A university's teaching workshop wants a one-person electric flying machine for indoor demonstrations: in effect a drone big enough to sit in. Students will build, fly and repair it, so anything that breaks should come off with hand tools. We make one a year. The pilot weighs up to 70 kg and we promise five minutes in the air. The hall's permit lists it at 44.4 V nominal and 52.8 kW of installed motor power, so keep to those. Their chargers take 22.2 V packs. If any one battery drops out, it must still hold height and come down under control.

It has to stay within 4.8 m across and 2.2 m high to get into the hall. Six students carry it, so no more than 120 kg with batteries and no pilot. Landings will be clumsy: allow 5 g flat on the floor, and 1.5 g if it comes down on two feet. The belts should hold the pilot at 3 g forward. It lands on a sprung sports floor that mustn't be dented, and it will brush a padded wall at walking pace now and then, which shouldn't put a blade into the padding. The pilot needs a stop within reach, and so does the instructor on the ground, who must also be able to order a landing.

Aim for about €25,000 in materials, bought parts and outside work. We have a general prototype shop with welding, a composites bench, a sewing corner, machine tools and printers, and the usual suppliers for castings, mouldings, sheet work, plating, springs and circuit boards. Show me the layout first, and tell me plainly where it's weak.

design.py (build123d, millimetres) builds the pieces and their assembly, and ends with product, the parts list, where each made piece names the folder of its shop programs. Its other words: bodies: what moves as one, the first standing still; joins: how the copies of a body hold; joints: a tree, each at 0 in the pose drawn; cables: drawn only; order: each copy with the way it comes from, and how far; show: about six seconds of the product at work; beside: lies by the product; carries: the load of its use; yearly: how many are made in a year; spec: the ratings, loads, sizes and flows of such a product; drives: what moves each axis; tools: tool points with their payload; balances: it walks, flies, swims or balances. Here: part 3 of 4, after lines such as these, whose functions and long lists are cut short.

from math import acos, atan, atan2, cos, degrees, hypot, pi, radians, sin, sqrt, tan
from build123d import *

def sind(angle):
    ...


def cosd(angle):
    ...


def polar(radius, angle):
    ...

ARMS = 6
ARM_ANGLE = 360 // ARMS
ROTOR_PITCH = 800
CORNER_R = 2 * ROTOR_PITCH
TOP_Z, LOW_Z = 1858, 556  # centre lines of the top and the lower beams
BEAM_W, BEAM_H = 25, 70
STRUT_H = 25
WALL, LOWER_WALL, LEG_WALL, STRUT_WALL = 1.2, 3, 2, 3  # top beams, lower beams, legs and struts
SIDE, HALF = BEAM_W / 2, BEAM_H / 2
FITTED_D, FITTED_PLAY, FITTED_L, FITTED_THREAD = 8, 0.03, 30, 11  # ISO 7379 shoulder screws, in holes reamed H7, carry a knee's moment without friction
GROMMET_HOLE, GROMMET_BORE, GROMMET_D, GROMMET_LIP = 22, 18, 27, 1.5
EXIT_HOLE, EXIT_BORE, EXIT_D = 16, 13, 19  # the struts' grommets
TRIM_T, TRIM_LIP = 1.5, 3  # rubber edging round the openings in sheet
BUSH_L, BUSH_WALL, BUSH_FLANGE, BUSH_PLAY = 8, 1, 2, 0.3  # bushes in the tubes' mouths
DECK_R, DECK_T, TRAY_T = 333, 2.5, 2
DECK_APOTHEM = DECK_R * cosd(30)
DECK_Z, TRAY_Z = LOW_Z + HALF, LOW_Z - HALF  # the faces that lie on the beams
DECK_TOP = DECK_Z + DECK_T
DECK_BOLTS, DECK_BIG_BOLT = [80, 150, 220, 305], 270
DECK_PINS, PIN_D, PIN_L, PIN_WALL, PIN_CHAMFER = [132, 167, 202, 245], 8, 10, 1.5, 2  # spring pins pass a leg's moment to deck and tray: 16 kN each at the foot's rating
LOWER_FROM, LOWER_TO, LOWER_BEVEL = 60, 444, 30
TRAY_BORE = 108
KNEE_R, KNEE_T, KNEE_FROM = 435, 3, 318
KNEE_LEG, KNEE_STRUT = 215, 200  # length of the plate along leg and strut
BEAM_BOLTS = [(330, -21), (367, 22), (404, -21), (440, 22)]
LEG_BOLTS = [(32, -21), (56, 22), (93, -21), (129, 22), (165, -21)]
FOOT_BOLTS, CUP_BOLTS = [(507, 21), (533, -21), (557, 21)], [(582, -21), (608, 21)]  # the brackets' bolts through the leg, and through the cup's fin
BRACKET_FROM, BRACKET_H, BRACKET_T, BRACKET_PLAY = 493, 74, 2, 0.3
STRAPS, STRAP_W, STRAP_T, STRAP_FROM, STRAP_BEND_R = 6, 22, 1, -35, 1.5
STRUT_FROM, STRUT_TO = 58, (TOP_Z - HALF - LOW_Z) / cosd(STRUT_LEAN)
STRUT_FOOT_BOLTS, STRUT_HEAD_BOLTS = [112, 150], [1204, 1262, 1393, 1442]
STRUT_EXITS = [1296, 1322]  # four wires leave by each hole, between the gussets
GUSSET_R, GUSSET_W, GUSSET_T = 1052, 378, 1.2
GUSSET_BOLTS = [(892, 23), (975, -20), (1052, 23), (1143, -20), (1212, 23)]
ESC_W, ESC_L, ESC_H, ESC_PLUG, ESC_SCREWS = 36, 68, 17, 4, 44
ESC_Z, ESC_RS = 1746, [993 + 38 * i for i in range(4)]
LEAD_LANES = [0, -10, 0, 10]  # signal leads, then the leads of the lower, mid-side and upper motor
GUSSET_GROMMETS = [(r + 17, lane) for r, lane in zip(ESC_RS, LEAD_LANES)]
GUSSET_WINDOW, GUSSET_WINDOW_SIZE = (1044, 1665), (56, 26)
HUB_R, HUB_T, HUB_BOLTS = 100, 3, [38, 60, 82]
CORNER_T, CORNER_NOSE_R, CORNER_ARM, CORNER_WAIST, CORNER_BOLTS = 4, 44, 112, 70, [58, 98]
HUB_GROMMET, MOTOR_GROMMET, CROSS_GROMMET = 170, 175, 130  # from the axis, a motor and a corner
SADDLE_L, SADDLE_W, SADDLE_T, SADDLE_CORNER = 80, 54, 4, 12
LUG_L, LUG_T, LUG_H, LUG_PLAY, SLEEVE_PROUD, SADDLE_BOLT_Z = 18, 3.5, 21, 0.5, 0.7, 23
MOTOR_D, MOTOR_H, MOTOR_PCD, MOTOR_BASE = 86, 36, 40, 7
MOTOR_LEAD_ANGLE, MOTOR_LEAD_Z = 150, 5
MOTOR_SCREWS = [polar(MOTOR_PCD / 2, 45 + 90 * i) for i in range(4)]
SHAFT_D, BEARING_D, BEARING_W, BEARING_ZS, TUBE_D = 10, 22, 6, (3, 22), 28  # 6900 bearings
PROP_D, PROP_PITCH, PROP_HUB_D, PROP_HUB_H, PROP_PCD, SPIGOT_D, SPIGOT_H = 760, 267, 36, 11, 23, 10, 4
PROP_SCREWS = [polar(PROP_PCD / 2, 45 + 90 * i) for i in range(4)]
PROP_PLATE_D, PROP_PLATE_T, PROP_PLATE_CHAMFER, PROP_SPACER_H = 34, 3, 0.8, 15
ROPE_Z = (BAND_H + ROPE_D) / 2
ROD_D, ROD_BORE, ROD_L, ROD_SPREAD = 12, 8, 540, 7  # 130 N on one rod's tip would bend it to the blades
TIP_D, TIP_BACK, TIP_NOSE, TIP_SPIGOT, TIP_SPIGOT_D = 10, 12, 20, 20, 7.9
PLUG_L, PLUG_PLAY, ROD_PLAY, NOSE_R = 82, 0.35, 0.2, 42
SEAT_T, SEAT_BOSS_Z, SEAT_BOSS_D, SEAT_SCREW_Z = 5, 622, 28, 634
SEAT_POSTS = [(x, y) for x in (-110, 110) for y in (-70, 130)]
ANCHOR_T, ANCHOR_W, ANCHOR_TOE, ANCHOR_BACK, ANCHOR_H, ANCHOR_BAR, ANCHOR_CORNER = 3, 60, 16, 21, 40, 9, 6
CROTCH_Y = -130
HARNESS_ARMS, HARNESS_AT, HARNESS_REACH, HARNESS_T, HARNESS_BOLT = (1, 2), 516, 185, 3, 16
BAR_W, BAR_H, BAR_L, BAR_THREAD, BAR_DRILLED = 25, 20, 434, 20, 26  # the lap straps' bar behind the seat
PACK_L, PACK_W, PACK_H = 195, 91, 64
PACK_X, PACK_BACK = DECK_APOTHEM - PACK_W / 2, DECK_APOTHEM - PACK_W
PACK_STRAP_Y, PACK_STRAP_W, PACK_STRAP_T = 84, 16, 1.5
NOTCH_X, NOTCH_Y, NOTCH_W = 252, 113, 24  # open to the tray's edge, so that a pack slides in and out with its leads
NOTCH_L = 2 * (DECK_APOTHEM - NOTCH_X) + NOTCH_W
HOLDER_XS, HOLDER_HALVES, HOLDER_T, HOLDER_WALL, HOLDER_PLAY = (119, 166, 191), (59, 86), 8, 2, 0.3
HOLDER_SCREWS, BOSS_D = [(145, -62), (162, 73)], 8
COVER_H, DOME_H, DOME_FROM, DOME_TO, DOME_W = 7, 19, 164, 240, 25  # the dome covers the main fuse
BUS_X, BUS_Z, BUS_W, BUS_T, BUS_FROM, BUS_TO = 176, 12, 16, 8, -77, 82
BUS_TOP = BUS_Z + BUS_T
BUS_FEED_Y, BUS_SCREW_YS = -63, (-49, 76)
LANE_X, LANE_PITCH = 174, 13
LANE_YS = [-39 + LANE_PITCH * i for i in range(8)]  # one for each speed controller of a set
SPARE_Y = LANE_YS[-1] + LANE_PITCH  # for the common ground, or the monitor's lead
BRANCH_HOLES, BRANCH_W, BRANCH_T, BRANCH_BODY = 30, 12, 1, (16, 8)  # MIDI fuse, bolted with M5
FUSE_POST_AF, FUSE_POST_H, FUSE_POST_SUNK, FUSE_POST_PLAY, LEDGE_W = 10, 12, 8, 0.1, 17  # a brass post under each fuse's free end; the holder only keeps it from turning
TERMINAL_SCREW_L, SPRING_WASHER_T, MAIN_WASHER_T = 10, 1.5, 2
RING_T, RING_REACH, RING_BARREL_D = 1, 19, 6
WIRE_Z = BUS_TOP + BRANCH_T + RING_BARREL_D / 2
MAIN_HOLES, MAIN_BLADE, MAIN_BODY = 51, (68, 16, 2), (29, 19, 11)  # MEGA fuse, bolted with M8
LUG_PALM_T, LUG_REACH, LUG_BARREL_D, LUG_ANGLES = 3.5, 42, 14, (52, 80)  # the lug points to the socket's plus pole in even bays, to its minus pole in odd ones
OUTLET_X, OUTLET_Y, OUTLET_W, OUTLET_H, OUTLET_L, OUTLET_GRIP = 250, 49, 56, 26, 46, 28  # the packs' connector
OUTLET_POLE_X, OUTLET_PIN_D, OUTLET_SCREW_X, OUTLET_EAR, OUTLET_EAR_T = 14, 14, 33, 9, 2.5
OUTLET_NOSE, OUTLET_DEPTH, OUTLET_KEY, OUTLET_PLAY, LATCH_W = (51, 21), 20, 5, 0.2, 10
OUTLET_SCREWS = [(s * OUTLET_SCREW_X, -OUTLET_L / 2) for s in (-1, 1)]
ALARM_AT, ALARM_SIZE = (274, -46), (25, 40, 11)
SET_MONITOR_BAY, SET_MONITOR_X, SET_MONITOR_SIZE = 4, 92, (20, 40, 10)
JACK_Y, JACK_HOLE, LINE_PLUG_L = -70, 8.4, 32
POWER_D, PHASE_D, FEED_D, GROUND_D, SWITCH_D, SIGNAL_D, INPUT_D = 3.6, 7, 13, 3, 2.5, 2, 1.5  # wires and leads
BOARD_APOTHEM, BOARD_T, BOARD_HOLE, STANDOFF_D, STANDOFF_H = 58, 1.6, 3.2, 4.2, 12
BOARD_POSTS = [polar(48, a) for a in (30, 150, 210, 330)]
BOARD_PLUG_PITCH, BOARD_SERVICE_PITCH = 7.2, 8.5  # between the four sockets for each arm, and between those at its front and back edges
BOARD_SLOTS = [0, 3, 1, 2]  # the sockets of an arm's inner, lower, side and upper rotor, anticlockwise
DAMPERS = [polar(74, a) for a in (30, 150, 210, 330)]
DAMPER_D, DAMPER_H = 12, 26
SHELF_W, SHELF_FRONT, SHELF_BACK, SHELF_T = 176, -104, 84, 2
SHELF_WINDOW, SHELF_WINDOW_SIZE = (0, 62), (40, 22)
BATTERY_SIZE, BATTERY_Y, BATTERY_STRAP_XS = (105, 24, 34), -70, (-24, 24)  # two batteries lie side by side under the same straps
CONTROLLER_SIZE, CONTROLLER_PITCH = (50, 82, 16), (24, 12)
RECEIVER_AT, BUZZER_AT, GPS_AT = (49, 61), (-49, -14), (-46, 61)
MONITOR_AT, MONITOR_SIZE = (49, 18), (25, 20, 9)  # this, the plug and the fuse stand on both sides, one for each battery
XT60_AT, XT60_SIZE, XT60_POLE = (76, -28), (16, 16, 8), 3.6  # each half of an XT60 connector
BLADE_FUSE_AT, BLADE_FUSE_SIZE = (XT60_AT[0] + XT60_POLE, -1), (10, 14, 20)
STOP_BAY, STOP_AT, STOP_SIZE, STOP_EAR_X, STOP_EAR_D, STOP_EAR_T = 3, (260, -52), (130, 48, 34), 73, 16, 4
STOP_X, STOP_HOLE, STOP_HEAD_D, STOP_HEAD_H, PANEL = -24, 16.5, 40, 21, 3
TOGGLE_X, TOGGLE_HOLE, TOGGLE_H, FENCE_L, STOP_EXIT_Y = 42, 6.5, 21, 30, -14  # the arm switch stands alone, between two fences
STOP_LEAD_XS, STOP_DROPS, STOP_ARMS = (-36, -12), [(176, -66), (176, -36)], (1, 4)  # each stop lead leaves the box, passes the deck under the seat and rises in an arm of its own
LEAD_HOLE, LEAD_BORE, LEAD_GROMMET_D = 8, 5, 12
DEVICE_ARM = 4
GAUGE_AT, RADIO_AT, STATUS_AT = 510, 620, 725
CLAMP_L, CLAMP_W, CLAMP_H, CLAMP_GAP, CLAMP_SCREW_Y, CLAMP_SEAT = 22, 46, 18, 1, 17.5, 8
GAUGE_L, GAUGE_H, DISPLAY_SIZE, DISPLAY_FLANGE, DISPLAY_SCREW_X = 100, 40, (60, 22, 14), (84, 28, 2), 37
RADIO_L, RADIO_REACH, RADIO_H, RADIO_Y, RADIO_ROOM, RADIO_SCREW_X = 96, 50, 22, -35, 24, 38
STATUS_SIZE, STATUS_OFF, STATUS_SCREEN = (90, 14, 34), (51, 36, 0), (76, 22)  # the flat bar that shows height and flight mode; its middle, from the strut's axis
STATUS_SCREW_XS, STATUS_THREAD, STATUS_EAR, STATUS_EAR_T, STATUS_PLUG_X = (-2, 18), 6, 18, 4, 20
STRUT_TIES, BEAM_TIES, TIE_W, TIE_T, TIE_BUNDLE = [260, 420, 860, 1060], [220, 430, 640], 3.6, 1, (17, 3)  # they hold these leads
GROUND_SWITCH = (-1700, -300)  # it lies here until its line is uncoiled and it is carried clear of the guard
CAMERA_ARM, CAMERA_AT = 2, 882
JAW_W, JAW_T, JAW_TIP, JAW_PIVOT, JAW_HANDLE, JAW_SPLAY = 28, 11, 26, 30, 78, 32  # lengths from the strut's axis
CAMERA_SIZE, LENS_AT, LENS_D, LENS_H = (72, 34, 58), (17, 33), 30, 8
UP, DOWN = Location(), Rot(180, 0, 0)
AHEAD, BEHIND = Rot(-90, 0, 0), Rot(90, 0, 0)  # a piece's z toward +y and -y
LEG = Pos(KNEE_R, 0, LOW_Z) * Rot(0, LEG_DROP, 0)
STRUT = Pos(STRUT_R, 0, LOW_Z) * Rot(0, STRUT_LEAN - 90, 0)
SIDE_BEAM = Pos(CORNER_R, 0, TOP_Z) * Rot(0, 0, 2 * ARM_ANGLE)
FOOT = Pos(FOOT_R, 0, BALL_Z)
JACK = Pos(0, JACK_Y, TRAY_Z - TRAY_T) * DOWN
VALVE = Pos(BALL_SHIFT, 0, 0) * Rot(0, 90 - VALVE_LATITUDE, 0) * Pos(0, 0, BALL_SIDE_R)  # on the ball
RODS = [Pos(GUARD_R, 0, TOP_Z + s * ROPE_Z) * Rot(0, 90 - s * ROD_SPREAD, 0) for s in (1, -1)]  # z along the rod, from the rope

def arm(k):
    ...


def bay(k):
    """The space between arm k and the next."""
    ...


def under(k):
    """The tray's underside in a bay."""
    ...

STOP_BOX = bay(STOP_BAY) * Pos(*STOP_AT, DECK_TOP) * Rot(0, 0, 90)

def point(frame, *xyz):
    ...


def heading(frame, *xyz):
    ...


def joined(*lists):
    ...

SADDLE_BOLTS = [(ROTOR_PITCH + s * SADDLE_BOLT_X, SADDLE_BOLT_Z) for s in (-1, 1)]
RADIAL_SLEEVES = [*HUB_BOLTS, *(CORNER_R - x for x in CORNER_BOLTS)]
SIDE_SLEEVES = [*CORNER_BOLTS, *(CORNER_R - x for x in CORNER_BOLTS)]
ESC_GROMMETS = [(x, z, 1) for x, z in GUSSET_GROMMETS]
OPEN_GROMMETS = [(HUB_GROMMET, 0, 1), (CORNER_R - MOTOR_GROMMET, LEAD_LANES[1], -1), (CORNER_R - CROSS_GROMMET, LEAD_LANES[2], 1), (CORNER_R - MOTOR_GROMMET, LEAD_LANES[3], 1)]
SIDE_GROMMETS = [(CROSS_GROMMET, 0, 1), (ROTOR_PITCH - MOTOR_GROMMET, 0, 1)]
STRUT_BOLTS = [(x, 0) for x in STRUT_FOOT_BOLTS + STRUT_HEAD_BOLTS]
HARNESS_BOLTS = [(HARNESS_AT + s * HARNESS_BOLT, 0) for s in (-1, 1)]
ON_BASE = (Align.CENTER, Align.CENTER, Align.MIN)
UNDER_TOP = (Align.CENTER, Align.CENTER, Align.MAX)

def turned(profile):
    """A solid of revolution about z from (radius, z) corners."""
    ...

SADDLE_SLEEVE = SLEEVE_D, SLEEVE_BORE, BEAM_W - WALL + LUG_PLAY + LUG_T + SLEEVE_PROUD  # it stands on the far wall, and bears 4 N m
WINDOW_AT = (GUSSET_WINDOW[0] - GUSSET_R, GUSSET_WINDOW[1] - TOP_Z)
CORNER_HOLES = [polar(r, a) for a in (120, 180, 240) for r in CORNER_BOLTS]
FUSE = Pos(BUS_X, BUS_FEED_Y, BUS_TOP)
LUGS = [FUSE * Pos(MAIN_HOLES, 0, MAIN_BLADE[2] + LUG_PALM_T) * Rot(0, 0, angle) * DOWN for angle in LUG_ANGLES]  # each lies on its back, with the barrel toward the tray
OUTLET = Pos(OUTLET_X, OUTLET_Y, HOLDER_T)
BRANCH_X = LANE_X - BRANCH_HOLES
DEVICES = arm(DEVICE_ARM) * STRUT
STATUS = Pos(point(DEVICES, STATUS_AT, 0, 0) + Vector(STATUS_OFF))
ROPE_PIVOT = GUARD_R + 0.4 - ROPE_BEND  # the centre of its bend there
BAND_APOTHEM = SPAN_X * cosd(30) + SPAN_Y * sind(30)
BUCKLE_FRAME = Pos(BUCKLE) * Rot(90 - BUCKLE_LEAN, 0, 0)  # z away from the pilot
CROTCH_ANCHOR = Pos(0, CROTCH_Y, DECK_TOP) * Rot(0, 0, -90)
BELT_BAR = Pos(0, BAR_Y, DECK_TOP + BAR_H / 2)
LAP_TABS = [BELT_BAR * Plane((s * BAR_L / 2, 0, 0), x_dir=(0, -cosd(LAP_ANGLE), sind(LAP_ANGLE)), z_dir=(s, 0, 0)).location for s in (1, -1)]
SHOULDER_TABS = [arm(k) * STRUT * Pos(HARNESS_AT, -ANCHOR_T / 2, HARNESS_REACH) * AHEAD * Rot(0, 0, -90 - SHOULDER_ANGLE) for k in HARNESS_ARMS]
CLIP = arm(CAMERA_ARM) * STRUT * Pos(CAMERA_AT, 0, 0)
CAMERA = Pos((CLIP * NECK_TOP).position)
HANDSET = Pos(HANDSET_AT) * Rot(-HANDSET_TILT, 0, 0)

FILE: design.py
def make_line_socket():
    return turned([(0, -13), (3.25, -13), (3.25, -8), (4, -8), (4, 0), (5, 0), (5, 2), (2.8, 2), (2.8, -7), (0, -7)])


def make_line_plug():
    return turned([(0, -6.8), (2.75, -6.8), (2.75, 2), (5.5, 2), (5.5, 9), (4.5, 9), (4.5, 24), (3, LINE_PLUG_L), (0, LINE_PLUG_L)])


def grommet(hole, bore, d, wall):
    neck, inner, rim = hole / 2, bore / 2, d / 2
    return turned([(inner, GROMMET_LIP), (rim, GROMMET_LIP), (rim, 0), (neck, 0), (neck, -wall), (rim, -wall), (rim, -wall - GROMMET_LIP), (inner, -wall - GROMMET_LIP)])


def make_grommet():
    return grommet(GROMMET_HOLE, GROMMET_BORE, GROMMET_D, WALL)


def make_lead_grommet():
    return grommet(LEAD_HOLE, LEAD_BORE, LEAD_GROMMET_D, DECK_T)


def make_strut_grommet():
    return grommet(EXIT_HOLE, EXIT_BORE, EXIT_D, STRUT_WALL)


def edging(length, width, sheet):
    """A rubber channel round a slot or a round hole in a sheet that lies from z = 0 up."""
    def opening(grow):
        with BuildSketch() as outline:
            if length > width:
                SlotOverall(length + 2 * grow, width + 2 * grow)
            else:
                Circle(width / 2 + grow)
        return outline.sketch

    lip, neck, bore = opening(TRIM_LIP), opening(0), opening(-TRIM_T)
    with BuildPart() as trim:
        extrude(neck, amount=sheet)
        for z in (-TRIM_T, sheet):
            extrude(Pos(0, 0, z) * lip, amount=TRIM_T)
        extrude(bore, amount=sheet + TRIM_T, both=True, mode=Mode.SUBTRACT)
    return trim.part


def make_window_edging():
    return edging(*GUSSET_WINDOW_SIZE, GUSSET_T)


def make_tray_edging():
    return edging(TRAY_BORE, TRAY_BORE, TRAY_T)


def make_shelf_edging():
    return edging(*SHELF_WINDOW_SIZE, SHELF_T)


def make_notch_edging():
    with BuildPart() as trim:
        add(edging(NOTCH_L, NOTCH_W, TRAY_T))
        split(bisect_by=Plane.YZ, keep=Keep.BOTTOM)
    return trim.part


def cable_tie(height):
    """Round a tube along x, and the leads that lie on its top."""
    top, (width, rise) = height / 2, TIE_BUNDLE
    corners = [(-SIDE, -top), (SIDE, -top), (SIDE, top), (width / 2, top + rise), (-width / 2, top + rise), (-SIDE, top)]
    with BuildPart() as tie:
        with BuildSketch(Plane.YZ):
            Polygon(*corners, align=None)
            offset(amount=TIE_T)
            with Locations((SIDE + 2, 0)):
                Rectangle(4, 5)
            Polygon(*corners, align=None, mode=Mode.SUBTRACT)
        extrude(amount=TIE_W / 2, both=True)
    return tie.part


def make_strut_tie():
    return cable_tie(STRUT_H)


def make_beam_tie():
    return cable_tie(BEAM_H)


# ---------------------------------------------------------------- bought: fasteners
# Through bolts have lock nuts, and terminals spring washers; every machine screw that ends in a tapped hole goes in with threadlocker.
def socket_screw(d, length, head, key, top):
    """head: (radius, z) corners from the shank outward and up."""
    with BuildPart() as screw:
        add(turned([(0, -length), (d / 2, -length), *head, (0, top)]))
        with BuildSketch(Plane.XY.offset(top)):
            RegularPolygon(key / 2, 6, major_radius=False)
        extrude(amount=-0.4 * d, mode=Mode.SUBTRACT)
    return screw.part


def button_screw(d, length):
    r, h, key = {3: (2.85, 1.65, 2), 5: (4.75, 2.75, 3), 6: (5.25, 3.3, 4)}[d]
    return socket_screw(d, length, [(d / 2, 0), (r, 0), (r, 0.15 * h), (0.8 * r, 0.62 * h), (0.45 * r, h)], key, h)


def cap_screw(d, length):
    r, key = {3: (2.75, 2.5), 5: (4.25, 4), 6: (5, 5)}[d]
    return socket_screw(d, length, [(d / 2, 0), (r, 0), (r, d)], key, d)


def countersunk_screw(length):
    return socket_screw(4, length, [(2, -2.48), (4.48, 0)], 2.5, 0)


def tapping_screw(length):
    return turned([(0, -length), (0.35, -length), (1.75, 2.8 - length), (1.75, 0), (3.3, 0), (3.3, 1.7), (2.25, 2.9), (0, 2.9)])


def hexagon_bolt(length):
    with BuildPart() as bolt:
        with BuildSketch():
            RegularPolygon(6.5, 6, major_radius=False)
        extrude(amount=5.3)
        Cylinder(4, length, align=UNDER_TOP)
    return bolt.part


def nut(d, flats, height, collar=0):
    with BuildPart() as piece:
        with BuildSketch():
            RegularPolygon(flats / 2, 6, major_radius=False)
        extrude(amount=height)
        Cylinder(0.46 * flats, height + collar, align=ON_BASE)
        Hole(d / 2)
    return piece.part


def flange_nut(d, flats, height, collar, flange):
    """DIN 6926: its flange keeps it from bedding into the plates, so that it needs no washer."""
    with BuildPart() as piece:
        add(nut(d, flats, height, collar))
        add(turned([(d / 2, 0), (flange / 2, 0), (flange / 2, 1), (flats / 2 - 0.1, 1.9), (d / 2, 1.9)]))
    return piece.part


def make_fitted_bolt():
    """ISO 7379: a ground shoulder, and an M6 thread beyond it."""
    r = (FITTED_D - FITTED_PLAY) / 2
    return socket_screw(6, FITTED_L + FITTED_THREAD, [(3, -FITTED_L), (r, -FITTED_L), (r, 0), (6.5, 0), (6.5, 5.5)], 4, 5.5)


def make_spring_pin():
    """ISO 8752, as it sits in its hole."""
    r, c = PIN_D / 2, PIN_CHAMFER
    with BuildPart() as pin:
        add(turned([(r - PIN_WALL, 0), (r - 0.4, 0), (r, -c), (r, c - PIN_L), (r - 0.4, -PIN_L), (r - PIN_WALL, -PIN_L)]))
        Box(0.6, PIN_D, PIN_L, align=(Align.CENTER, Align.MIN, Align.MAX), mode=Mode.SUBTRACT)
    return pin.part


def make_terminal_screw():
    """A button head with a captive conical spring washer, which is drawn pressed flat."""
    with BuildPart() as screw:
        with Locations((0, 0, SPRING_WASHER_T)):
            add(button_screw(5, TERMINAL_SCREW_L))
        Cylinder(5, SPRING_WASHER_T, align=ON_BASE)
    return screw.part


def ring(bore, d, height):
    return turned([(bore / 2, 0), (d / 2, 0), (d / 2, height), (bore / 2, height)])


# ---------------------------------------------------------------- where each copy stands, in the order of assembly
PLACES, ORDER, JOINS, ROTORS = {}, [], [], []


def numbers(vector, digits=3):
    return [round(v, digits) for v in vector]


def place(name, spots):
    """Adds copies of a piece, and gives their names."""
    known = PLACES.setdefault(name, [])
    known += spots
    return [f"{name}-{i + 1}" for i in range(len(known) - len(spots), len(known))]


def put(steps, name, spots, way=(0, 0, 1), travel=60):
    """One step: the copies come from way, as the first of them sees it."""
    copies = place(name, spots)
    steps.append({"put": copies, "from": numbers(heading(spots[0], *way), 5), "travel": travel} if steps else {"put": copies})
    return copies


def thread(name, spot, how="threaded"):
    copy = place(name, [spot])
    ORDER.append({"put": copy, "in_place": how})
    return copy[0]


def put_group(steps, name, own, way, travel=60):
    ORDER.append({"group": name, "steps": own})
    steps.append({"put": ["@" + name], "from": numbers(way, 5), "travel": travel})


def bond(steps, tube, name, spots, **way):
    JOINS.extend([copy, tube, "glue"] for copy in put(steps, name, spots, **way))


def cross_sleeves(steps, tube, frame, holes, name="Short sleeve"):
    bond(steps, tube, name, [frame * Pos(x, -SIDE, z) * AHEAD for x, z in holes], travel=35)


def upright_sleeves(steps, tube, frame, xs, name="Long sleeve"):
    bond(steps, tube, name, [frame * Pos(x, 0, -HALF) for x in xs], travel=75)


def bush_in(steps, tube, name, frame, mouth, inward=1):
    bond(steps, tube, name, [frame * Pos(mouth, 0, 0) * Rot(0, 90 * inward, 0)], way=(0, 0, -1), travel=60)


def cross_bolts(steps, frame, holes, grip, name="Cross bolt"):
    put(steps, name, [frame * Pos(x, grip / 2, z) * AHEAD for x, z in holes], travel=70)
    put(steps, "Lock nut M5", [frame * Pos(x, -grip / 2, z) * BEHIND for x, z in holes], travel=15)


def fitted_bolts(steps, frame, holes):
    put(steps, "Fitted bolt", [frame * Pos(x, SIDE + KNEE_T, z) * AHEAD for x, z in holes], travel=70)
    put(steps, "Lock nut M6", [frame * Pos(x, -SIDE - KNEE_T, z) * BEHIND for x, z in holes], travel=15)


def on_bench(name, frame):
    """Begins a group with its first piece."""
    steps = []
    return steps, put(steps, name, [frame])[0]


def taped(name, spot, to, steps=ORDER, **way):
    JOINS.append([put(steps, name, [spot], **way)[0], to, "glue"])


def upright_bolts(steps, frame, holes, top, bottom, name="Upright bolt"):
    put(steps, name, [frame * Pos(x, y, top) for x, y in holes], travel=95)
    put(steps, "Lock nut M5", [frame * Pos(x, y, bottom) * DOWN for x, y in holes], travel=15)


def side_plate(steps, name, frame, side, thickness):
    """A flat plate against the +y or -y face of a tube."""
    return put(steps, name, [frame * Pos(0, SIDE + thickness if side > 0 else -SIDE, 0) * BEHIND], way=(0, 0, -side))


def grommets(steps, frame, holes):
    for side in sorted({side for _, _, side in holes}):
        put(steps, "Grommet", [frame * Pos(x, side * SIDE, z) * (AHEAD if side > 0 else BEHIND) for x, z, s in holes if s == side], travel=10)


def motor_on(steps, name, carrier, frame, thickness, group, blades, spaced=False):
    """A motor is screwed to its plate or saddle on the bench; frame lies on the beam, z away from it."""
    own, motor = [], frame * Pos(0, 0, thickness)
    put(own, carrier, [frame])
    fixed = joined(*(place(n, [motor]) for n in ("Motor base", "Motor stator", "Motor winding")), place("Motor bearing", [motor * Pos(0, 0, z) for z in BEARING_ZS]))
    turning = joined(place("Motor bell", [motor]), place("Motor magnet ring", [motor]), place("Motor circlip", [motor * Pos(0, 0, BEARING_ZS[0] - 1)]))
    own.append({"put": fixed + turning, "from": numbers(heading(frame, 0, 0, 1)), "travel": 30})
    put(own, "Motor screw", [frame * Pos(x, y) * DOWN for x, y in MOTOR_SCREWS], travel=35)
    put_group(steps, name + " drive", own, heading(frame, 0, 0, 1))
    ROTORS.append({"name": name, "motor": motor, "group": group, "sense": (-1) ** group, "blades": blades, "spaced": spaced, "by": [fixed[1], turning[1]], "copies": turning})

def build_supply():
    tray = put(ORDER, "Battery tray", [Pos(0, 0, TRAY_Z - TRAY_T)])[0]
    for k in range(ARMS):
        frame = under(k)
        below = heading(frame, 0, 0, 1)
        (box, holder), (block, _) = on_bench("Block holder", frame), on_bench("Distribution block", frame * Pos(BUS_X, 0, BUS_Z))
        if k % 2 == 0:
            bond(box, holder, "Fuse post", [frame * Pos(BRANCH_X, y, BUS_TOP - FUSE_POST_H) for y in LANE_YS], travel=20)
        put(block, "Terminal bolt", [frame * FUSE * Pos(0, 0, -BUS_T) * DOWN])
        put(block, "Terminal fuse", [frame * FUSE])
        put(block, "Lug bolt", [frame * FUSE * Pos(MAIN_HOLES, 0) * DOWN])
        put(block, "Cable lug", [frame * LUGS[k % 2]], way=(0, 0, -1))
        studs = [frame * FUSE * Pos(x, 0, MAIN_BLADE[2] + z) for x, z in ((0, 0), (MAIN_HOLES, LUG_PALM_T))]  # only metal lies between head and nut
        put(block, "Spring washer", studs)
        put(block, "Terminal nut", [stud * Pos(0, 0, MAIN_WASHER_T) for stud in studs])
        put_group(box, f"fused block {k + 1}", block, below)
        put(box, "Block screw", [frame * Pos(BUS_X, y, BUS_TOP) for y in BUS_SCREW_YS])
        put(box, "Pack socket", [frame * OUTLET])
        put(box, "Short tapping screw", [frame * OUTLET * Pos(x, y, OUTLET_EAR_T) for x, y in OUTLET_SCREWS])
        put_group(ORDER, f"fuse box {k + 1}", box, below)
        put(ORDER, "Short tapping screw", [frame * Pos(x, y, -TRAY_T) * DOWN for x, y in HOLDER_SCREWS])
        bond(ORDER, tray, "Notch edging", [frame * Pos(DECK_APOTHEM, NOTCH_Y, -TRAY_T)], way=(1, 0, 0))
        taped("Cell alarm", frame * Pos(*ALARM_AT), tray)
    taped("Set monitor", under(SET_MONITOR_BAY) * Pos(SET_MONITOR_X, 0), tray)
    put(ORDER, "Line socket", [JACK])
    put(ORDER, "Line socket nut", [Pos(0, JACK_Y, TRAY_Z)])


def wire_ends(k):
    """Where the lugs of a bay's eight wires are bolted, each with its barrel along x: behind the fuses in a plus bay, on the block in a minus bay."""
    x, z = (LANE_X, BUS_TOP) if k % 2 else (BRANCH_X, BUS_TOP + BRANCH_T)
    return [under(k) * Pos(x, y, z) * Rot(0, 0, 180) for y in LANE_YS]


def spare_end(k):
    return under(k) * Pos(LANE_X, SPARE_Y, BUS_TOP) * Rot(0, 0, 180)


def close_fuse_box(k):
    """From below, once the wires are drawn through beams and struts."""
    frame, lugs = under(k), [*wire_ends(k), spare_end(k)]
    fuses = [] if k % 2 else [frame * Pos(LANE_X, y, BUS_TOP) for y in LANE_YS]
    if fuses:
        put(ORDER, "Branch fuse", fuses, travel=40)
    put(ORDER, "Wire lug", lugs, travel=40)
    put(ORDER, "Terminal screw", [*(lug * Pos(0, 0, RING_T) for lug in lugs), *(fuse * Pos(0, 0, BRANCH_T) for fuse in fuses)], travel=40)
    put(ORDER, "Block cover", [frame], travel=40)
    put(ORDER, "Long tapping screw", [frame * Pos(x, y, WIRE_Z + COVER_H) for x, y in HOLDER_SCREWS], travel=40)


def build_stop_box(steps):
    own, _ = on_bench("Stop box", STOP_BOX)
    panel, ears = STOP_BOX * Pos(0, 0, STOP_SIZE[2]), [STOP_BOX * Pos(s * STOP_EAR_X, 0) for s in (-1, 1)]
    put(own, "Stop button", [panel * Pos(STOP_X, 0)])
    put(own, "Stop button nut", [panel * Pos(STOP_X, 0, -PANEL) * DOWN])
    put(own, "Toggle switch", [panel * Pos(TOGGLE_X, 0)], way=(0, 0, -1))
    put(own, "Toggle nut", [panel * Pos(TOGGLE_X, 0)])
    put_group(steps, "stop box", own, (0, 0, 1))
    put(steps, "Stop box screw", [ear * Pos(0, 0, -DECK_T) * DOWN for ear in ears])
    put(steps, "Lock nut M5", [ear * Pos(0, 0, STOP_EAR_T) for ear in ears])


def build_base():
    for k in range(ARMS):
        frame = arm(k) * Pos(0, 0, LOW_Z)
        own, beam = on_bench("Lower beam", frame)
        upright_sleeves(own, beam, frame, DECK_BOLTS)
        upright_sleeves(own, beam, frame, [DECK_BIG_BOLT], "Deck sleeve")
        cross_sleeves(own, beam, frame, BEAM_BOLTS, "Knee sleeve")
        bush_in(own, beam, "Beam bush", frame, LOWER_FROM)
        bush_in(own, beam, "Knee bush", frame, LOWER_TO, -1)
        put_group(ORDER, f"lower beam {k + 1}", own, (0, 0, 1), 80)
    put(ORDER, "Tray edging", [Pos(0, 0, TRAY_Z - TRAY_T)], way=(0, 0, -1), travel=10)
    deck, _ = on_bench("Deck", Pos(0, 0, DECK_Z))
    put(deck, "Seat post", [Pos(x, y, DECK_TOP) for x, y in SEAT_POSTS])
    put(deck, "Post screw", [Pos(x, y, DECK_Z) * DOWN for x, y in SEAT_POSTS])
    put(deck, "Belt anchor", [CROTCH_ANCHOR])
    put(deck, "Anchor bolt", [CROTCH_ANCHOR * Pos(0, 0, ANCHOR_T)])
    put(deck, "Washer M8", [Pos(0, CROTCH_Y, DECK_Z) * DOWN])
    put(deck, "Lock nut M8", [Pos(0, CROTCH_Y, DECK_Z - WASHER_T) * DOWN])
    build_stop_box(deck)
    put(deck, "Lead grommet", [bay(STOP_BAY) * Pos(x, y, DECK_TOP) for x, y in STOP_DROPS], travel=10)
    put_group(ORDER, "deck", deck, (0, 0, 1))
    for plate, face in (("Deck-1", Pos(0, 0, DECK_TOP)), ("Battery tray-1", Pos(0, 0, TRAY_Z - TRAY_T) * DOWN)):
        pins = put(ORDER, "Spring pin", [arm(k) * face * Pos(r, 0, PIN_CHAMFER) for k in range(ARMS) for r in DECK_PINS], travel=15)
        JOINS.extend([pin, held, "press"] for i, pin in enumerate(pins) for held in (plate, f"Lower beam-{i // len(DECK_PINS) + 1}"))
    upright_bolts(ORDER, UP, [polar(r, ARM_ANGLE * k) for k in range(ARMS) for r in DECK_BOLTS], DECK_TOP, TRAY_Z - TRAY_T)
    put(ORDER, "Belt bar", [BELT_BAR])
    put(ORDER, "Belt bar bolt", [arm(k) * Pos(DECK_BIG_BOLT, 0, DECK_TOP + BAR_H) for k in HARNESS_ARMS], travel=120)
    put(ORDER, "Deck bolt", [arm(k) * Pos(DECK_BIG_BOLT, 0, DECK_TOP) for k in range(ARMS) if k not in HARNESS_ARMS], travel=100)
    put(ORDER, "Lock nut M6", [arm(k) * Pos(DECK_BIG_BOLT, 0, TRAY_Z - TRAY_T) * DOWN for k in range(ARMS)])
    for tab in LAP_TABS:
        put(ORDER, "Strap tab", [tab], travel=25)
        put(ORDER, "Anchor bolt", [tab * Pos(0, 0, ANCHOR_T)], travel=30)


def build_leg(k):
    """The knee plates make a fork on the lower beam; leg and strut slide into it before its nuts are tightened."""
    knee, leg, strut, foot = arm(k) * Pos(KNEE_R, 0, LOW_Z), arm(k) * LEG, arm(k) * STRUT, arm(k) * FOOT
    for side in (-1, 1):
        side_plate(ORDER, "Knee plate", knee, side, KNEE_T)
    fitted_bolts(ORDER, arm(k) * Pos(0, 0, LOW_Z), BEAM_BOLTS)
    own, tube = on_bench("Leg", leg)
    cross_sleeves(own, tube, leg, LEG_BOLTS, "Knee sleeve")
    cross_sleeves(own, tube, leg, FOOT_BOLTS)
    put_group(ORDER, f"leg {k + 1}", own, heading(leg, 1, 0, 0), KNEE_LEG)
    fitted_bolts(ORDER, leg, LEG_BOLTS)
    own, tube = on_bench("Rear strut" if k in HARNESS_ARMS else "Strut", strut)
    cross_sleeves(own, tube, strut, STRUT_BOLTS + (HARNESS_BOLTS if k in HARNESS_ARMS else []))
    bush_in(own, tube, "Strut bush", strut, STRUT_FROM)
    put(own, "Strut grommet", [strut * Pos(x, 0, STRUT_H / 2) for x in STRUT_EXITS], travel=10)
    put_group(ORDER, f"strut {k + 1}", own, heading(strut, 1, 0, 0), KNEE_STRUT)
    cross_bolts(ORDER, strut, [(x, 0) for x in STRUT_FOOT_BOLTS], BEAM_W + 2 * KNEE_T)
    for side in (-1, 1):
        side_plate(ORDER, "Foot bracket", foot, side, BRACKET_T)
    cross_bolts(ORDER, leg, FOOT_BOLTS, BEAM_W + 2 * BRACKET_T)
    own, cup = on_bench("Foot cup", foot)
    cross_sleeves(own, cup, leg, CUP_BOLTS)
    put_group(ORDER, f"foot cup {k + 1}", own, (0, 0, -1), 120)
    cross_bolts(ORDER, leg, CUP_BOLTS, BEAM_W + 2 * BRACKET_T)
    put(ORDER, "Ball", [foot], way=(0, 0, -1))
    ORDER[-1]["put"] += place("Ball valve", [foot * VALVE])
    cap = put(ORDER, "Ball cap", [foot], way=(0, 0, -1), travel=100)[0]
    for i in range(STRAPS):
        strap = thread("Ball strap", foot * Rot(0, 0, 360 / STRAPS * (i + 0.5)))
        JOINS.extend([[strap, cap, "sew"], [strap, cup, "tie"]])
    JOINS.append([thread("Cap hem", foot, "wound"), cap, "sew"])


HUB_TOP = TOP_Z + HALF + HUB_T
BOARD_Z = TOP_Z + HALF + STANDOFF_H
SHELF_Z = HUB_TOP + DAMPER_H + SHELF_T
WASHER_T = 1.6


def build_rotor_frame():
    steps, top = [], []
    radials, sides = [arm(k) * Pos(0, 0, TOP_Z) for k in range(ARMS)], [arm(k) * SIDE_BEAM for k in range(ARMS)]
    put(steps, "Hub plate", [Pos(0, 0, TOP_Z - HALF - HUB_T)])
    for k, radial in enumerate(radials):
        own, beam = on_bench("Radial beam", radial)
        put(own, "Rod socket", [radial * Pos(CORNER_R, 0, 0)], way=(1, 0, 0), travel=PLUG_L + 10)
        upright_sleeves(own, beam, radial, RADIAL_SLEEVES)
        cross_sleeves(own, beam, radial, GUSSET_BOLTS)
        grommets(own, radial, OPEN_GROMMETS)
        put_group(steps, f"radial beam {k + 1}", own, (0, 0, 1), 80)
    plate = put(top, "Hub top plate", [Pos(0, 0, TOP_Z + HALF)])[0]
    JOINS.extend([s, plate, "press"] for s in put(top, "Standoff", [Pos(x, y, TOP_Z + HALF) for x, y in BOARD_POSTS], way=(0, 0, -1)))
    put(top, "Damper", [Pos(x, y, HUB_TOP) for x, y in DAMPERS])
    put(top, "Damper screw", [Pos(x, y, TOP_Z + HALF) * DOWN for x, y in DAMPERS])
    put_group(steps, "hub top", top, (0, 0, 1))
    upright_bolts(steps, UP, [polar(r, ARM_ANGLE * k) for k in range(ARMS) for r in HUB_BOLTS], HUB_TOP, TOP_Z - HALF - HUB_T)
    for k, side in enumerate(sides):
        own, beam = on_bench("Side beam", side)
        upright_sleeves(own, beam, side, SIDE_SLEEVES)
        grommets(own, side, SIDE_GROMMETS)
        put_group(steps, f"side beam {k + 1}", own, (0, 0, 1), 80)
    for k, (radial, side) in enumerate(zip(radials, sides)):
        corner = radial * Pos(CORNER_R, 0, 0)
        motor_on(steps, f"upper rotor {k + 1}", "Corner plate", corner * Pos(0, 0, HALF), CORNER_T, k, 90, spaced=True)
        motor_on(steps, f"lower rotor {k + 1}", "Corner plate", corner * DOWN * Pos(0, 0, HALF), CORNER_T, (k + 1) % ARMS, 90, spaced=True)
        upright_bolts(steps, corner, CORNER_HOLES, HALF + CORNER_T, -HALF - CORNER_T, "Corner bolt")
        for name, beam, blades in (("inner", radial, 90), ("side", side, 0)):
            grip = LUG_T + WALL + SADDLE_SLEEVE[2]
            motor_on(steps, f"{name} rotor {k + 1}", "Motor saddle", beam * Pos(ROTOR_PITCH, 0, HALF), SADDLE_T, k, blades)
            put(steps, "Saddle sleeve", [beam * Pos(x, WALL - SIDE, z) * AHEAD for x, z in SADDLE_BOLTS], travel=35)
            cross_bolts(steps, beam * Pos(0, grip / 2 - SIDE - LUG_T, 0), SADDLE_BOLTS, grip, "Long cross bolt")
    put_group(ORDER, "rotor frame", steps, (0, 0, 1), 100)
    for radial in radials:
        cross_bolts(ORDER, radial, GUSSET_BOLTS, BEAM_W + 2 * GUSSET_T)
        grommets(ORDER, radial, ESC_GROMMETS)


def build_gusset(k):
    """Two gussets make a fork on the strut's head, into which the rotor frame is lowered."""
    gusset, own = arm(k) * Pos(GUSSET_R, 0, TOP_Z), []
    side_plate(ORDER, "Gusset", gusset, -1, GUSSET_T)
    side_plate(own, "Drive gusset", gusset, 1, GUSSET_T)
    put(own, "Window edging", [gusset * Pos(WINDOW_AT[0], SIDE + GUSSET_T, WINDOW_AT[1]) * BEHIND], travel=10)
    put(own, "Speed controller", [arm(k) * Pos(r, SIDE + GUSSET_T, ESC_Z) * Rot(90, 180, 0) for r in ESC_RS])
    put(own, "Small screw", [arm(k) * Pos(r, SIDE, ESC_Z + s * ESC_SCREWS / 2) * BEHIND for r in ESC_RS for s in (-1, 1)])
    put_group(ORDER, f"drive gusset {k + 1}", own, heading(arm(k), 0, 1, 0))
    cross_bolts(ORDER, arm(k) * STRUT, [(x, 0) for x in STRUT_HEAD_BOLTS], BEAM_W + 2 * GUSSET_T)


def build_avionics():
    put(ORDER, "Splitter board", [Pos(0, 0, BOARD_Z)])
    put(ORDER, "Small screw", [Pos(x, y, BOARD_Z + BOARD_T) for x, y in BOARD_POSTS])
    tray = put(ORDER, "Avionics tray", [Pos(0, 0, SHELF_Z - SHELF_T)])[0]
    put(ORDER, "Small screw", [Pos(x, y, SHELF_Z) for x, y in DAMPERS])
    put(ORDER, "Shelf edging", [Pos(*SHELF_WINDOW, SHELF_Z - SHELF_T)], travel=10)
    for name, at in (("Flight controller", (0, 0)), ("Receiver", RECEIVER_AT), ("Buzzer", BUZZER_AT), ("Positioning module", GPS_AT)):
        taped(name, Pos(*at, SHELF_Z), tray)
    batteries = []
    for s in (-1, 1):
        for name, (x, y) in (("Power monitor", MONITOR_AT), ("Avionics fuse", BLADE_FUSE_AT)):
            taped(name, Pos(s * x, y, SHELF_Z), tray)
        connector = Pos(s * XT60_AT[0], XT60_AT[1], SHELF_Z + XT60_SIZE[2] * (s < 0)) * Rot(0, 180 * (s < 0), 0)  # the left one lies on its back, so that plus is outward on both
        taped("Avionics socket", connector, tray, way=(0, 0, s))
        batteries += put(ORDER, "Avionics battery", [Pos(0, BATTERY_Y - s * BATTERY_SIZE[1] / 2, SHELF_Z)])
        put(ORDER, "Avionics plug", [connector * Rot(0, 0, 180)], way=(0, 1, 0), travel=12)
    for x in BATTERY_STRAP_XS:
        strap = thread("Battery strap", Pos(x, BATTERY_Y, SHELF_Z) * Rot(0, 0, 90))
        JOINS.extend([strap, held, "tie"] for held in (*batteries, tray))


def build_devices():
    for name, at, back, screws in (("Gauge box", GAUGE_AT, "Strut clamp", (0,)), ("Receiver box", RADIO_AT, "Receiver box back", (-RADIO_SCREW_X, RADIO_SCREW_X)),
                                   ("Display bracket", STATUS_AT, "Strut clamp", (0,))):
        frame = DEVICES * Pos(at, 0, 0)
        own, box = on_bench(name, frame)
        if name == "Gauge box":
            put(own, "Battery gauge", [frame * Pos(0, 0, GAUGE_H)])
            put(own, "Short tapping screw", [frame * Pos(s * DISPLAY_SCREW_X, 0, GAUGE_H + DISPLAY_FLANGE[2]) for s in (-1, 1)])
        elif name == "Receiver box":
            taped("Pilot receiver", frame * Pos(0, RADIO_Y, RADIO_H - PANEL) * DOWN, box, own)
        else:
            put(own, "Status display", [STATUS], way=(0, 1, 0))
            put(own, "Display screw", [STATUS * Pos(x, -STATUS_SIZE[1] / 2 - STATUS_EAR_T, 0) * BEHIND for x in STATUS_SCREW_XS], travel=12)
        put_group(ORDER, name.lower(), own, heading(frame, 0, 0, 1))
        behind = frame * Rot(0, 180, 0)
        put(ORDER, back, [behind])
        put(ORDER, "Long tapping screw", [behind * Pos(x, s * CLAMP_SCREW_Y, CLAMP_SEAT) for x in screws for s in (-1, 1)])
    strut = f"Strut-{sum(k not in HARNESS_ARMS for k in range(DEVICE_ARM + 1))}"
    JOINS.extend([thread("Strut tie", DEVICES * Pos(x, 0, 0), "tied"), strut, "tie"] for x in STRUT_TIES)
    JOINS.extend([thread("Beam tie", arm(DEVICE_ARM) * Pos(x, 0, TOP_Z) * DOWN, "tied"), f"Radial beam-{DEVICE_ARM + 1}", "tie"] for x in BEAM_TIES)


def build_camera():
    mount = joined(place("Camera clamp", [CLIP]), place("Gooseneck", [CLIP]))
    ORDER.append({"put": mount, "from": numbers(heading(CLIP, 0, -1, 0), 5), "travel": 2 * JAW_TIP})
    JOINS.append([mount[0], f"Rear strut-{HARNESS_ARMS.index(CAMERA_ARM) + 1}", "clamp"])
    put(ORDER, "Camera", [CAMERA], travel=15)
    ORDER[-1]["put"] += place("Camera lens", [CAMERA * Pos(LENS_AT[0], -CAMERA_SIZE[1] / 2, LENS_AT[1]) * BEHIND])


def build_seat():
    put(ORDER, "Seat", [UP])
    put(ORDER, "Seat screw", [Pos(x, y, SEAT_SCREW_Z) for x, y in SEAT_POSTS])
    for k, tab in zip(HARNESS_ARMS, SHOULDER_TABS):
        root, own = arm(k) * STRUT * Pos(HARNESS_AT, 0, 0), []
        tip, grip = root * Pos(0, -SIDE, HARNESS_REACH) * AHEAD, BEAM_W + HARNESS_T
        side_plate(own, "Harness arm", root, -1, HARNESS_T)
        put(own, "Tab bolt", [tip * Pos(0, 0, -HARNESS_T) * DOWN])
        put(own, "Tab spacer", [tip])
        put(own, "Strap tab", [tab])
        put(own, "Tab spacer", [tip * Pos(0, 0, SIDE + ANCHOR_T / 2)])
        side_plate(own, "Harness arm", root, 1, HARNESS_T)
        put(own, "Washer M8", [tip * Pos(0, 0, grip)])
        put(own, "Lock nut M8", [tip * Pos(0, 0, grip + WASHER_T)])
        put_group(ORDER, f"harness arm {k}", own, heading(root, 0, 0, 1), 40)
        cross_bolts(ORDER, arm(k) * STRUT, HARNESS_BOLTS, BEAM_W + 2 * HARNESS_T)
    for name, bar in (("Crotch strap", "Belt anchor-1"), ("Lap strap left", "Strap tab-1"), ("Lap strap right", "Strap tab-2"), ("Shoulder strap left", "Strap tab-3"), ("Shoulder strap right", "Strap tab-4")):
        JOINS.append([thread(name, UP), bar, "tie"])
    put(ORDER, "Harness buckle", [BUCKLE_FRAME])
    handset = put(ORDER, "Radio set", [HANDSET], way=(0, -1, 0))[0]
    lanyard = thread("Lanyard", UP, "tied")
    JOINS.extend([lanyard, held, "tie"] for held in (handset, "Shoulder strap left-1", "Shoulder strap right-1"))


def build_guard():
    for k in range(ARMS):
        for rod in RODS:
            tube = put(ORDER, "Guard rod", [arm(k) * rod * Pos(0, 0, -TIP_BACK - ROD_L)], travel=PLUG_L + 10)[0]
            tip = put(ORDER, "Rod tip", [arm(k) * rod], travel=30)[0]
            JOINS.extend([[tube, f"Rod socket-{k + 1}", "glue"], [tip, tube, "glue"]])
    ropes = [thread("Guard rope", Pos(0, 0, TOP_Z) * turn * Pos(0, 0, ROPE_Z)) for turn in (UP, DOWN)]
    bands = []
    for k in range(ARMS):
        span = bay(k) * Pos(BAND_APOTHEM, 0, TOP_Z) * Rot(0, 0, -90)
        bands += put(ORDER, "Guard band", [span], way=(0, 1, 0), travel=100)
        for rope, turn in zip(ropes, (UP, Rot(0, 180, 0))):
            tape = thread("Rope sleeve", span * turn, "wound")
            JOINS.extend([tape, held, "sew"] for held in (bands[k], rope))
    for k in range(ARMS):
        tape = put(ORDER, "Corner tape", [arm(k) * Pos(ROPE_PIVOT, 0, TOP_Z)], way=(1, 0, 0))[0]
        JOINS.extend([tape, band, "sew"] for band in (bands[k - 1], bands[k]))


def build_propeller(rotor):
    seat = rotor["motor"] * Rot(0, 0, rotor["blades"]) * Pos(0, 0, MOTOR_H)
    inverted = heading(seat, 0, 0, 1).Z < 0
    if rotor["spaced"]:
        rotor["copies"] += put(ORDER, "Propeller spacer", [seat], travel=20)
        seat *= Pos(0, 0, PROP_SPACER_H)
    top = seat * Pos(0, 0, PROP_HUB_H)
    name = "Propeller CCW" if rotor["sense"] > 0 else "Propeller CW"
    rotor["copies"] += put(ORDER, name, [top * DOWN if inverted else seat], way=(0, 0, -1 if inverted else 1), travel=30)  # every propeller stands face up
    rotor["copies"] += put(ORDER, "Propeller plate", [top], travel=20)
    rotor["copies"] += put(ORDER, "Long propeller screw" if rotor["spaced"] else "Propeller screw", [top * Pos(x, y, PROP_PLATE_T) for x, y in PROP_SCREWS], travel=35)


def build_pack(k):
    frame = bay(k) * Pos(PACK_X, 0, TRAY_Z)
    pack = put(ORDER, "Battery pack", [frame], way=(1, 0, 0), travel=PACK_W + 10)[0]
    for s in (-1, 1):
        strap = thread("Pack strap", frame * Pos(0, s * PACK_STRAP_Y, 0))
        JOINS.extend([strap, held, "tie"] for held in (pack, "Battery tray-1"))
    plug = put(ORDER, "Pack plug", [under(k) * OUTLET], way=(0, 1, 0), travel=OUTLET_DEPTH + 5)[0]
    JOINS.append([plug, f"Pack socket-{k + 1}", "snap"])


def build():
    build_supply()
    build_base()
    for k in range(ARMS):
        build_leg(k)
        build_gusset(k)
    for k in range(ARMS):
        close_fuse_box(k)
    build_rotor_frame()
    build_avionics()
    build_devices()
    build_camera()
    build_seat()
    build_guard()
    for rotor in ROTORS:
        build_propeller(rotor)
    for k in range(ARMS):
        build_pack(k)
    put(ORDER, "Line plug", [JACK])
    put(ORDER, "Ground switch", [Pos(*GROUND_SWITCH, 0)])


build()


def copies(name, piece):
    return [spot * piece for spot in PLACES[name]]


# ---------------------------------------------------------------- cables
# Drive rails: three sets of two 6S packs in series, 44.4 V (50.4 charged). A set gives 180 A hovering, 400 A hovering with another set lost, and 464 A at most,
#   since each controller limits its motor to 58 A. Packs (550 A), connectors (500 A), main fuses (500 A) and 50 mm2 silicone leads bear that until the packs are empty.
#   All six packs are alike: their leads end in a keyed, latching plug, and every socket has plus on its outer pole. Even bays feed their block from the plus
# pole, odd bays from the minus pole; the other poles of opposite bays are linked. The plugs, at the tray's edge, isolate the packs
#   there is no contactor. A thin common ground joins the minus blocks, and each pack's balance lead goes to its cell alarm.
# Each of the 24 speed controllers (80 A) has its own 60 A fuse and pair of 10 AWG ETFE wires from the two blocks of one set, through lower beam and strut.
#   Every control group draws on all three sets, and opposite groups alike: a lost set leaves 3, 2, 3, 3, 2, 3 rotors, in balance.
#   A sleeved three-phase lead runs from each controller to its motor, which has no brake and no encoder.
# The set monitor reads the three plus blocks against the common ground, by leads with a resistor at the lug. One lead, with 5 V from the flight controller
#   and a data bus, runs from it through the pilot's gauge and the status display to the flight controller, which lands when a set is lost or down to 42 V.
# Avionics rails: each of two 3S batteries, 11.1 V, feeds a power monitor through an XT60 plug and a 5 A fuse. Each monitor gives 5.3 V, 3 A to an inlet
#   of the flight controller and to a fused rail of the splitter board (J37, J38; 0.2 A); either is enough, and the two share no copper but ground.
#   The controller feeds the positioning module, the buzzer and two receivers, one for the pilot's radio and one for the ground's.
# Signals: a control group is an arm's inner, side and upper rotors and the lower rotor of the corner before, so that its four turn the same way. The flight
#   controller gives each group's pulses twice: a main output serves its inner and side rotors, an auxiliary one its upper and lower. Each of these twelve
#   channels has its own lead, plug (J25 to J36), fuse and buffer, and each speed controller its own twisted pair and plug (J1 to J24); all plugs latch.
#   One fault among them stops two rotors at most, and leaves 1.3 times the weight and 380 N m to steer with.
# Stop aboard: each of the board's two rails runs through its own normally closed contact of the button (J39, J40), by a lead inside an arm of its own, whose
#   cores are screened singly. With both rails open the buffers are dead, and all 24 controllers cut their motors. A broken lead, a loose plug, or a crush,
#   which blows that rail's fuse, opens one rail only: the motors run on, and the stop still works. J41 reports each rail to an analogue input of the flight
#   controller, which lands and will not arm with one open, and disarms with both.
# Stop on the ground: the red line has four cores. The station's mushroom puts its own 12 V battery on two of them, and so on two relays (J42) that open the
#   same two rails, without the flight controller; a cut or crushed line has no such voltage. The other two run from its flush button to an input of the
#   flight controller: pressed, cut or unplugged, they order a landing. Both stops are tried before each flight.
# The arm switch has two poles, which must agree; the flight controller heeds it only when landed with the throttle shut. Flight mode, and whether pilot or
#   ground has control, are switches on the radio sets. The pilot's radio set and the camera run on their own batteries, and have no lead.
# A lead of several cores is drawn as one, without its small plug
RED_WIRE, BLACK_WIRE = "#c0281e rubber", "black rubber"
EX, EY, EZ = Vector(1, 0, 0), Vector(0, 1, 0), Vector(0, 0, 1)


def via(frame, *rows):
    """Stations of a lead in a frame: x, y, z, and the way in which it runs there. It bends smoothly from one to the next."""
    return [(point(frame, x, y, z), heading(frame, *way).normalized()) for x, y, z, way in rows]


def backward(stations):
    return [(spot, -way) for spot, way in stations[::-1]]


def cable(d, finish, *stretches):
    return {"d": d, "finish": finish, "through": [["frame", numbers(spot), numbers(way)] for spot, way in joined(*stretches)]}


ESC_Y = SIDE + GUSSET_T + ESC_H / 2
ESC_TOP, ESC_BOTTOM = ESC_Z + ESC_L / 2 + ESC_PLUG, ESC_Z - ESC_L / 2 - ESC_PLUG
ESC_SETS = [0, 2, 1, 2]  # the battery sets of the first arm's inner, lower, side and upper rotor; each further arm takes the next ones
WIRE_PITCH, WIRE_ROW, WIRE_SLANT = POWER_D + 0.2, 6.4, 60  # two rows of wires pass a strut's sleeves, and slant out of its head
BEAM_MOUTH, BEAM_END, BEAM_LANE = LOWER_FROM + 4, 436, 6.6  # in a lower beam the wires run on both sides of the sleeves
STRUT_MOUTH, STRUT_HEAD = STRUT_FROM - BUSH_FLANGE, STRUT_HEAD_BOLTS[1] + 2
SLANT = EX * cosd(WIRE_SLANT) + EZ * sind(WIRE_SLANT)


def supply_leads():
    leads, z, rear, grip = [], HOLDER_T + OUTLET_H / 2, OUTLET_Y - OUTLET_L, OUTLET_Y + OUTLET_GRIP
    minus, plus, end, edge = OUTLET_X - OUTLET_POLE_X, OUTLET_X + OUTLET_POLE_X, PACK_L / 2, DECK_APOTHEM - 3
    for k in range(ARMS):
        frame, (pole, finish) = under(k), (minus, BLACK_WIRE) if k % 2 else (plus, RED_WIRE)
        leads += [cable(FEED_D, colour, via(frame, (x, end - 2, -62, EY * 3 + EZ * 2), (x - 1, NOTCH_Y + 1, -TRAY_T / 2, EZ * 5 + EX * (pin - x) / 12 - EY * 3), (pin, grip - 5, z, -EY)))
                  for x, pin, colour in ((NOTCH_X + 10, minus, BLACK_WIRE), (NOTCH_X + 26, plus, RED_WIRE))]
        leads += [
            cable(SWITCH_D, BLACK_WIRE, via(frame, (edge - 3, end, -14, EY), (edge, NOTCH_Y + 2, 0, EZ), (edge, end, 16, -EY), (edge - 2, -6, 16, -EY), (edge - 4, ALARM_AT[1] + ALARM_SIZE[1] / 2, 6, -EY))),
            cable(FEED_D, finish, via(frame, (pole, rear, z, -EY)), via(frame * LUGS[k % 2], (LUG_REACH - 6, 0, LUG_BARREL_D / 2, -EX)))]
    for k, sag in enumerate((60, 74, 88)):  # series links pass under the covers and cross the centre
        near, far = ([(x, rear, z, -EY), (x - 28, rear - 46, z + 28, EZ * 3 - EX * 4 - EY), (115, -18, sag, EY - EX * 7)] for x in ((plus, minus) if k % 2 else (minus, plus)))
        leads.append(cable(FEED_D, RED_WIRE, via(under(k), *near), backward(via(under(k + 3), *far))))
    return leads


def spare_leads():
    """From the blocks' ninth lugs, under the tray and inside the ring of fuse boxes: the common ground, and what the set monitor reads."""
    def out_of(k, off):
        return via(spare_end(k), (RING_REACH - 1, off / 3, RING_BARREL_D / 2, EX), (RING_REACH + 30, off, WIRE_Z - BUS_TOP, EX))

    def round_at(angle, radius, turn):
        return via(Rot(0, 0, angle), (radius, 0, TRAY_Z - TRAY_T - 16, EY * turn))

    leads, monitor = [], under(SET_MONITOR_BAY) * Pos(SET_MONITOR_X, 0, SET_MONITOR_SIZE[2] / 2)
    for k in range(1, ARMS, 2):
        leads.append(cable(GROUND_D, BLACK_WIRE, out_of(k, 3), round_at(ARM_ANGLE * k + 25, 96, 1), round_at(ARM_ANGLE * k + 95, 96, 1), backward(out_of(k + 2, -3))))
    for k, side, x, angles in ((0, -1, 4, [-25]), (2, 1, -4, [150, 210]), (3, 1, 0, [210]), (4, 1, 4, [])):
        leads.append(cable(INPUT_D, BLACK_WIRE if k % 2 else RED_WIRE, out_of(k, 0), *(round_at(angle, 98 + x, side) for angle in angles),
                           via(monitor, (x, side * SET_MONITOR_SIZE[1] / 2, 0, -EY * side))))
    return leads

def power_wires():
    """From a fuse box down into a loop, up through the tray's middle, along the lower beam and up the strut to a controller."""
    wires, used = [], [0] * ARMS
    for k in range(ARMS):
        for i, r in enumerate(ESC_RS):
            plus, upper, outer = 2 * ((k + ESC_SETS[i]) % 3), i > 1, i % 2
            for s, block, finish in ((1, plus, RED_WIRE), (-1, (plus + 3) % ARMS, BLACK_WIRE)):
                lug, gate = wire_ends(block)[used[block]], LANE_YS[used[block]]
                used[block] += 1
                hang = 66 + (5 * len(wires) + 9 * i) % 55
                riser, lane, side = 36 - 4 * i, LOW_Z - 9 + 6 * i, s * BEAM_LANE
                row, across = WIRE_ROW * (1 if upper else -1), s * WIRE_PITCH * (0.5 + outer)
                leave = STRUT_EXITS[not upper] + outer * WIRE_PITCH - 1
                window_x, window_z = GUSSET_WINDOW[0] - 14 + 9 * i, GUSSET_WINDOW[1] - 3 * s
                wires.append(cable(
                    POWER_D, finish, via(lug, (RING_REACH - 6, 0, RING_BARREL_D / 2, EX)),
                    via(under(block), (HOLDER_XS[0], gate, WIRE_Z, -EX), (HOLDER_XS[0] - 20, gate, hang, EZ * 3 - EX)),
                    via(arm(k), (riser, side, TRAY_Z - hang / 2, EZ), (BEAM_MOUTH, side, lane, EX), (BEAM_END, side, lane, EX)),
                    via(arm(k) * STRUT, (STRUT_MOUTH, across, row, EX), (STRUT_HEAD, across, row, EX), (leave, s * WIRE_PITCH / 2, STRUT_H / 2 - 1, SLANT)),
                    via(arm(k), (window_x + 10, -7, window_z + 26, -EX - EZ), (window_x, SIDE, window_z, EY * 10 + EZ), (r + 5 * s, ESC_Y, ESC_BOTTOM, EZ))))
    return wires


def motor_leads(k):
    def to_motor(frame, side):
        x, y = polar(MOTOR_D / 2 + 3, MOTOR_LEAD_ANGLE)
        return via(frame, (x, side * y, side * (HALF + CORNER_T + MOTOR_LEAD_Z), (-x, -side * y, -side * 8)))

    def last_run(frame, side, lane):
        """Out of a beam's wall and on to the motor at x = 0."""
        return via(frame, (-MOTOR_GROMMET - 30, 0, lane, EX), (-MOTOR_GROMMET, side * SIDE, lane, EX + EY * side)) + to_motor(frame, side)

    def first_run(i):
        x, z = GUSSET_GROMMETS[i][0], TOP_Z + LEAD_LANES[i]
        return via(arm(k), (ESC_RS[i] - 2, ESC_Y, ESC_TOP, EZ), (x, SIDE, z, EX * 2 - EY * 2 + EZ), (x + 30, 0, z, EX))

    corner, side_beam = arm(k) * Pos(CORNER_R, 0, TOP_Z), arm(k) * SIDE_BEAM
    inner = via(arm(k), (ESC_RS[0] - 2, ESC_Y, ESC_TOP, EZ), (950, ESC_Y, 1814, -EX), (750, 20, 1798, -EX), (700, 36, 1860, EZ * 4 + EY))
    cross = via(corner, (-CROSS_GROMMET - 30, 0, 0, EX), (-CROSS_GROMMET, SIDE, 0, EX * 2 + EY * 3)) + via(side_beam, (CROSS_GROMMET, SIDE, 0, EX * 2 - EY * 3), (CROSS_GROMMET + 30, 0, 0, EX))
    return [cable(PHASE_D, BLACK_WIRE, inner, to_motor(arm(k) * Pos(ROTOR_PITCH, 0, TOP_Z), 1)),
            cable(PHASE_D, BLACK_WIRE, first_run(1), last_run(corner, -1, LEAD_LANES[1])),
            cable(PHASE_D, BLACK_WIRE, first_run(2), cross, last_run(side_beam * Pos(ROTOR_PITCH, 0, 0), 1, 0)),
            cable(PHASE_D, BLACK_WIRE, first_run(3), last_run(corner, 1, LEAD_LANES[3]))]


PLUG_Z = BOARD_Z + BOARD_T + 2.5


def through_radial(z):
    """Inside a radial beam, from the grommet near the hub to the first one in the drive gusset."""
    out = GUSSET_GROMMETS[0][0]
    return [(HUB_GROMMET, SIDE, z, EX - EY), (HUB_GROMMET + 25, 0, z, EX), (out - 22, 0, z, EX), (out, SIDE, z, EX + EY * 2)]


def signal_leads(k):
    return [cable(SIGNAL_D, RED_WIRE if i == 3 else BLACK_WIRE, via(
        arm(k), (BOARD_APOTHEM - 2, BOARD_PLUG_PITCH * (BOARD_SLOTS[i] - 1.5), PLUG_Z, EX), (130, 22, PLUG_Z - 12 + 2 * i, EX * 3 + EY - EZ * 2),
        *through_radial(TOP_Z + 2.4 * i - 3.6), (r + 13, 18, ESC_TOP, -EZ))) for i, r in enumerate(ESC_RS)]


def controller_socket(column, row):
    """One of the sockets on the flight controller's top."""
    return column * CONTROLLER_PITCH[0] / 2, row * CONTROLLER_PITCH[1], SHELF_Z + CONTROLLER_SIZE[2] - 1.5, -EZ
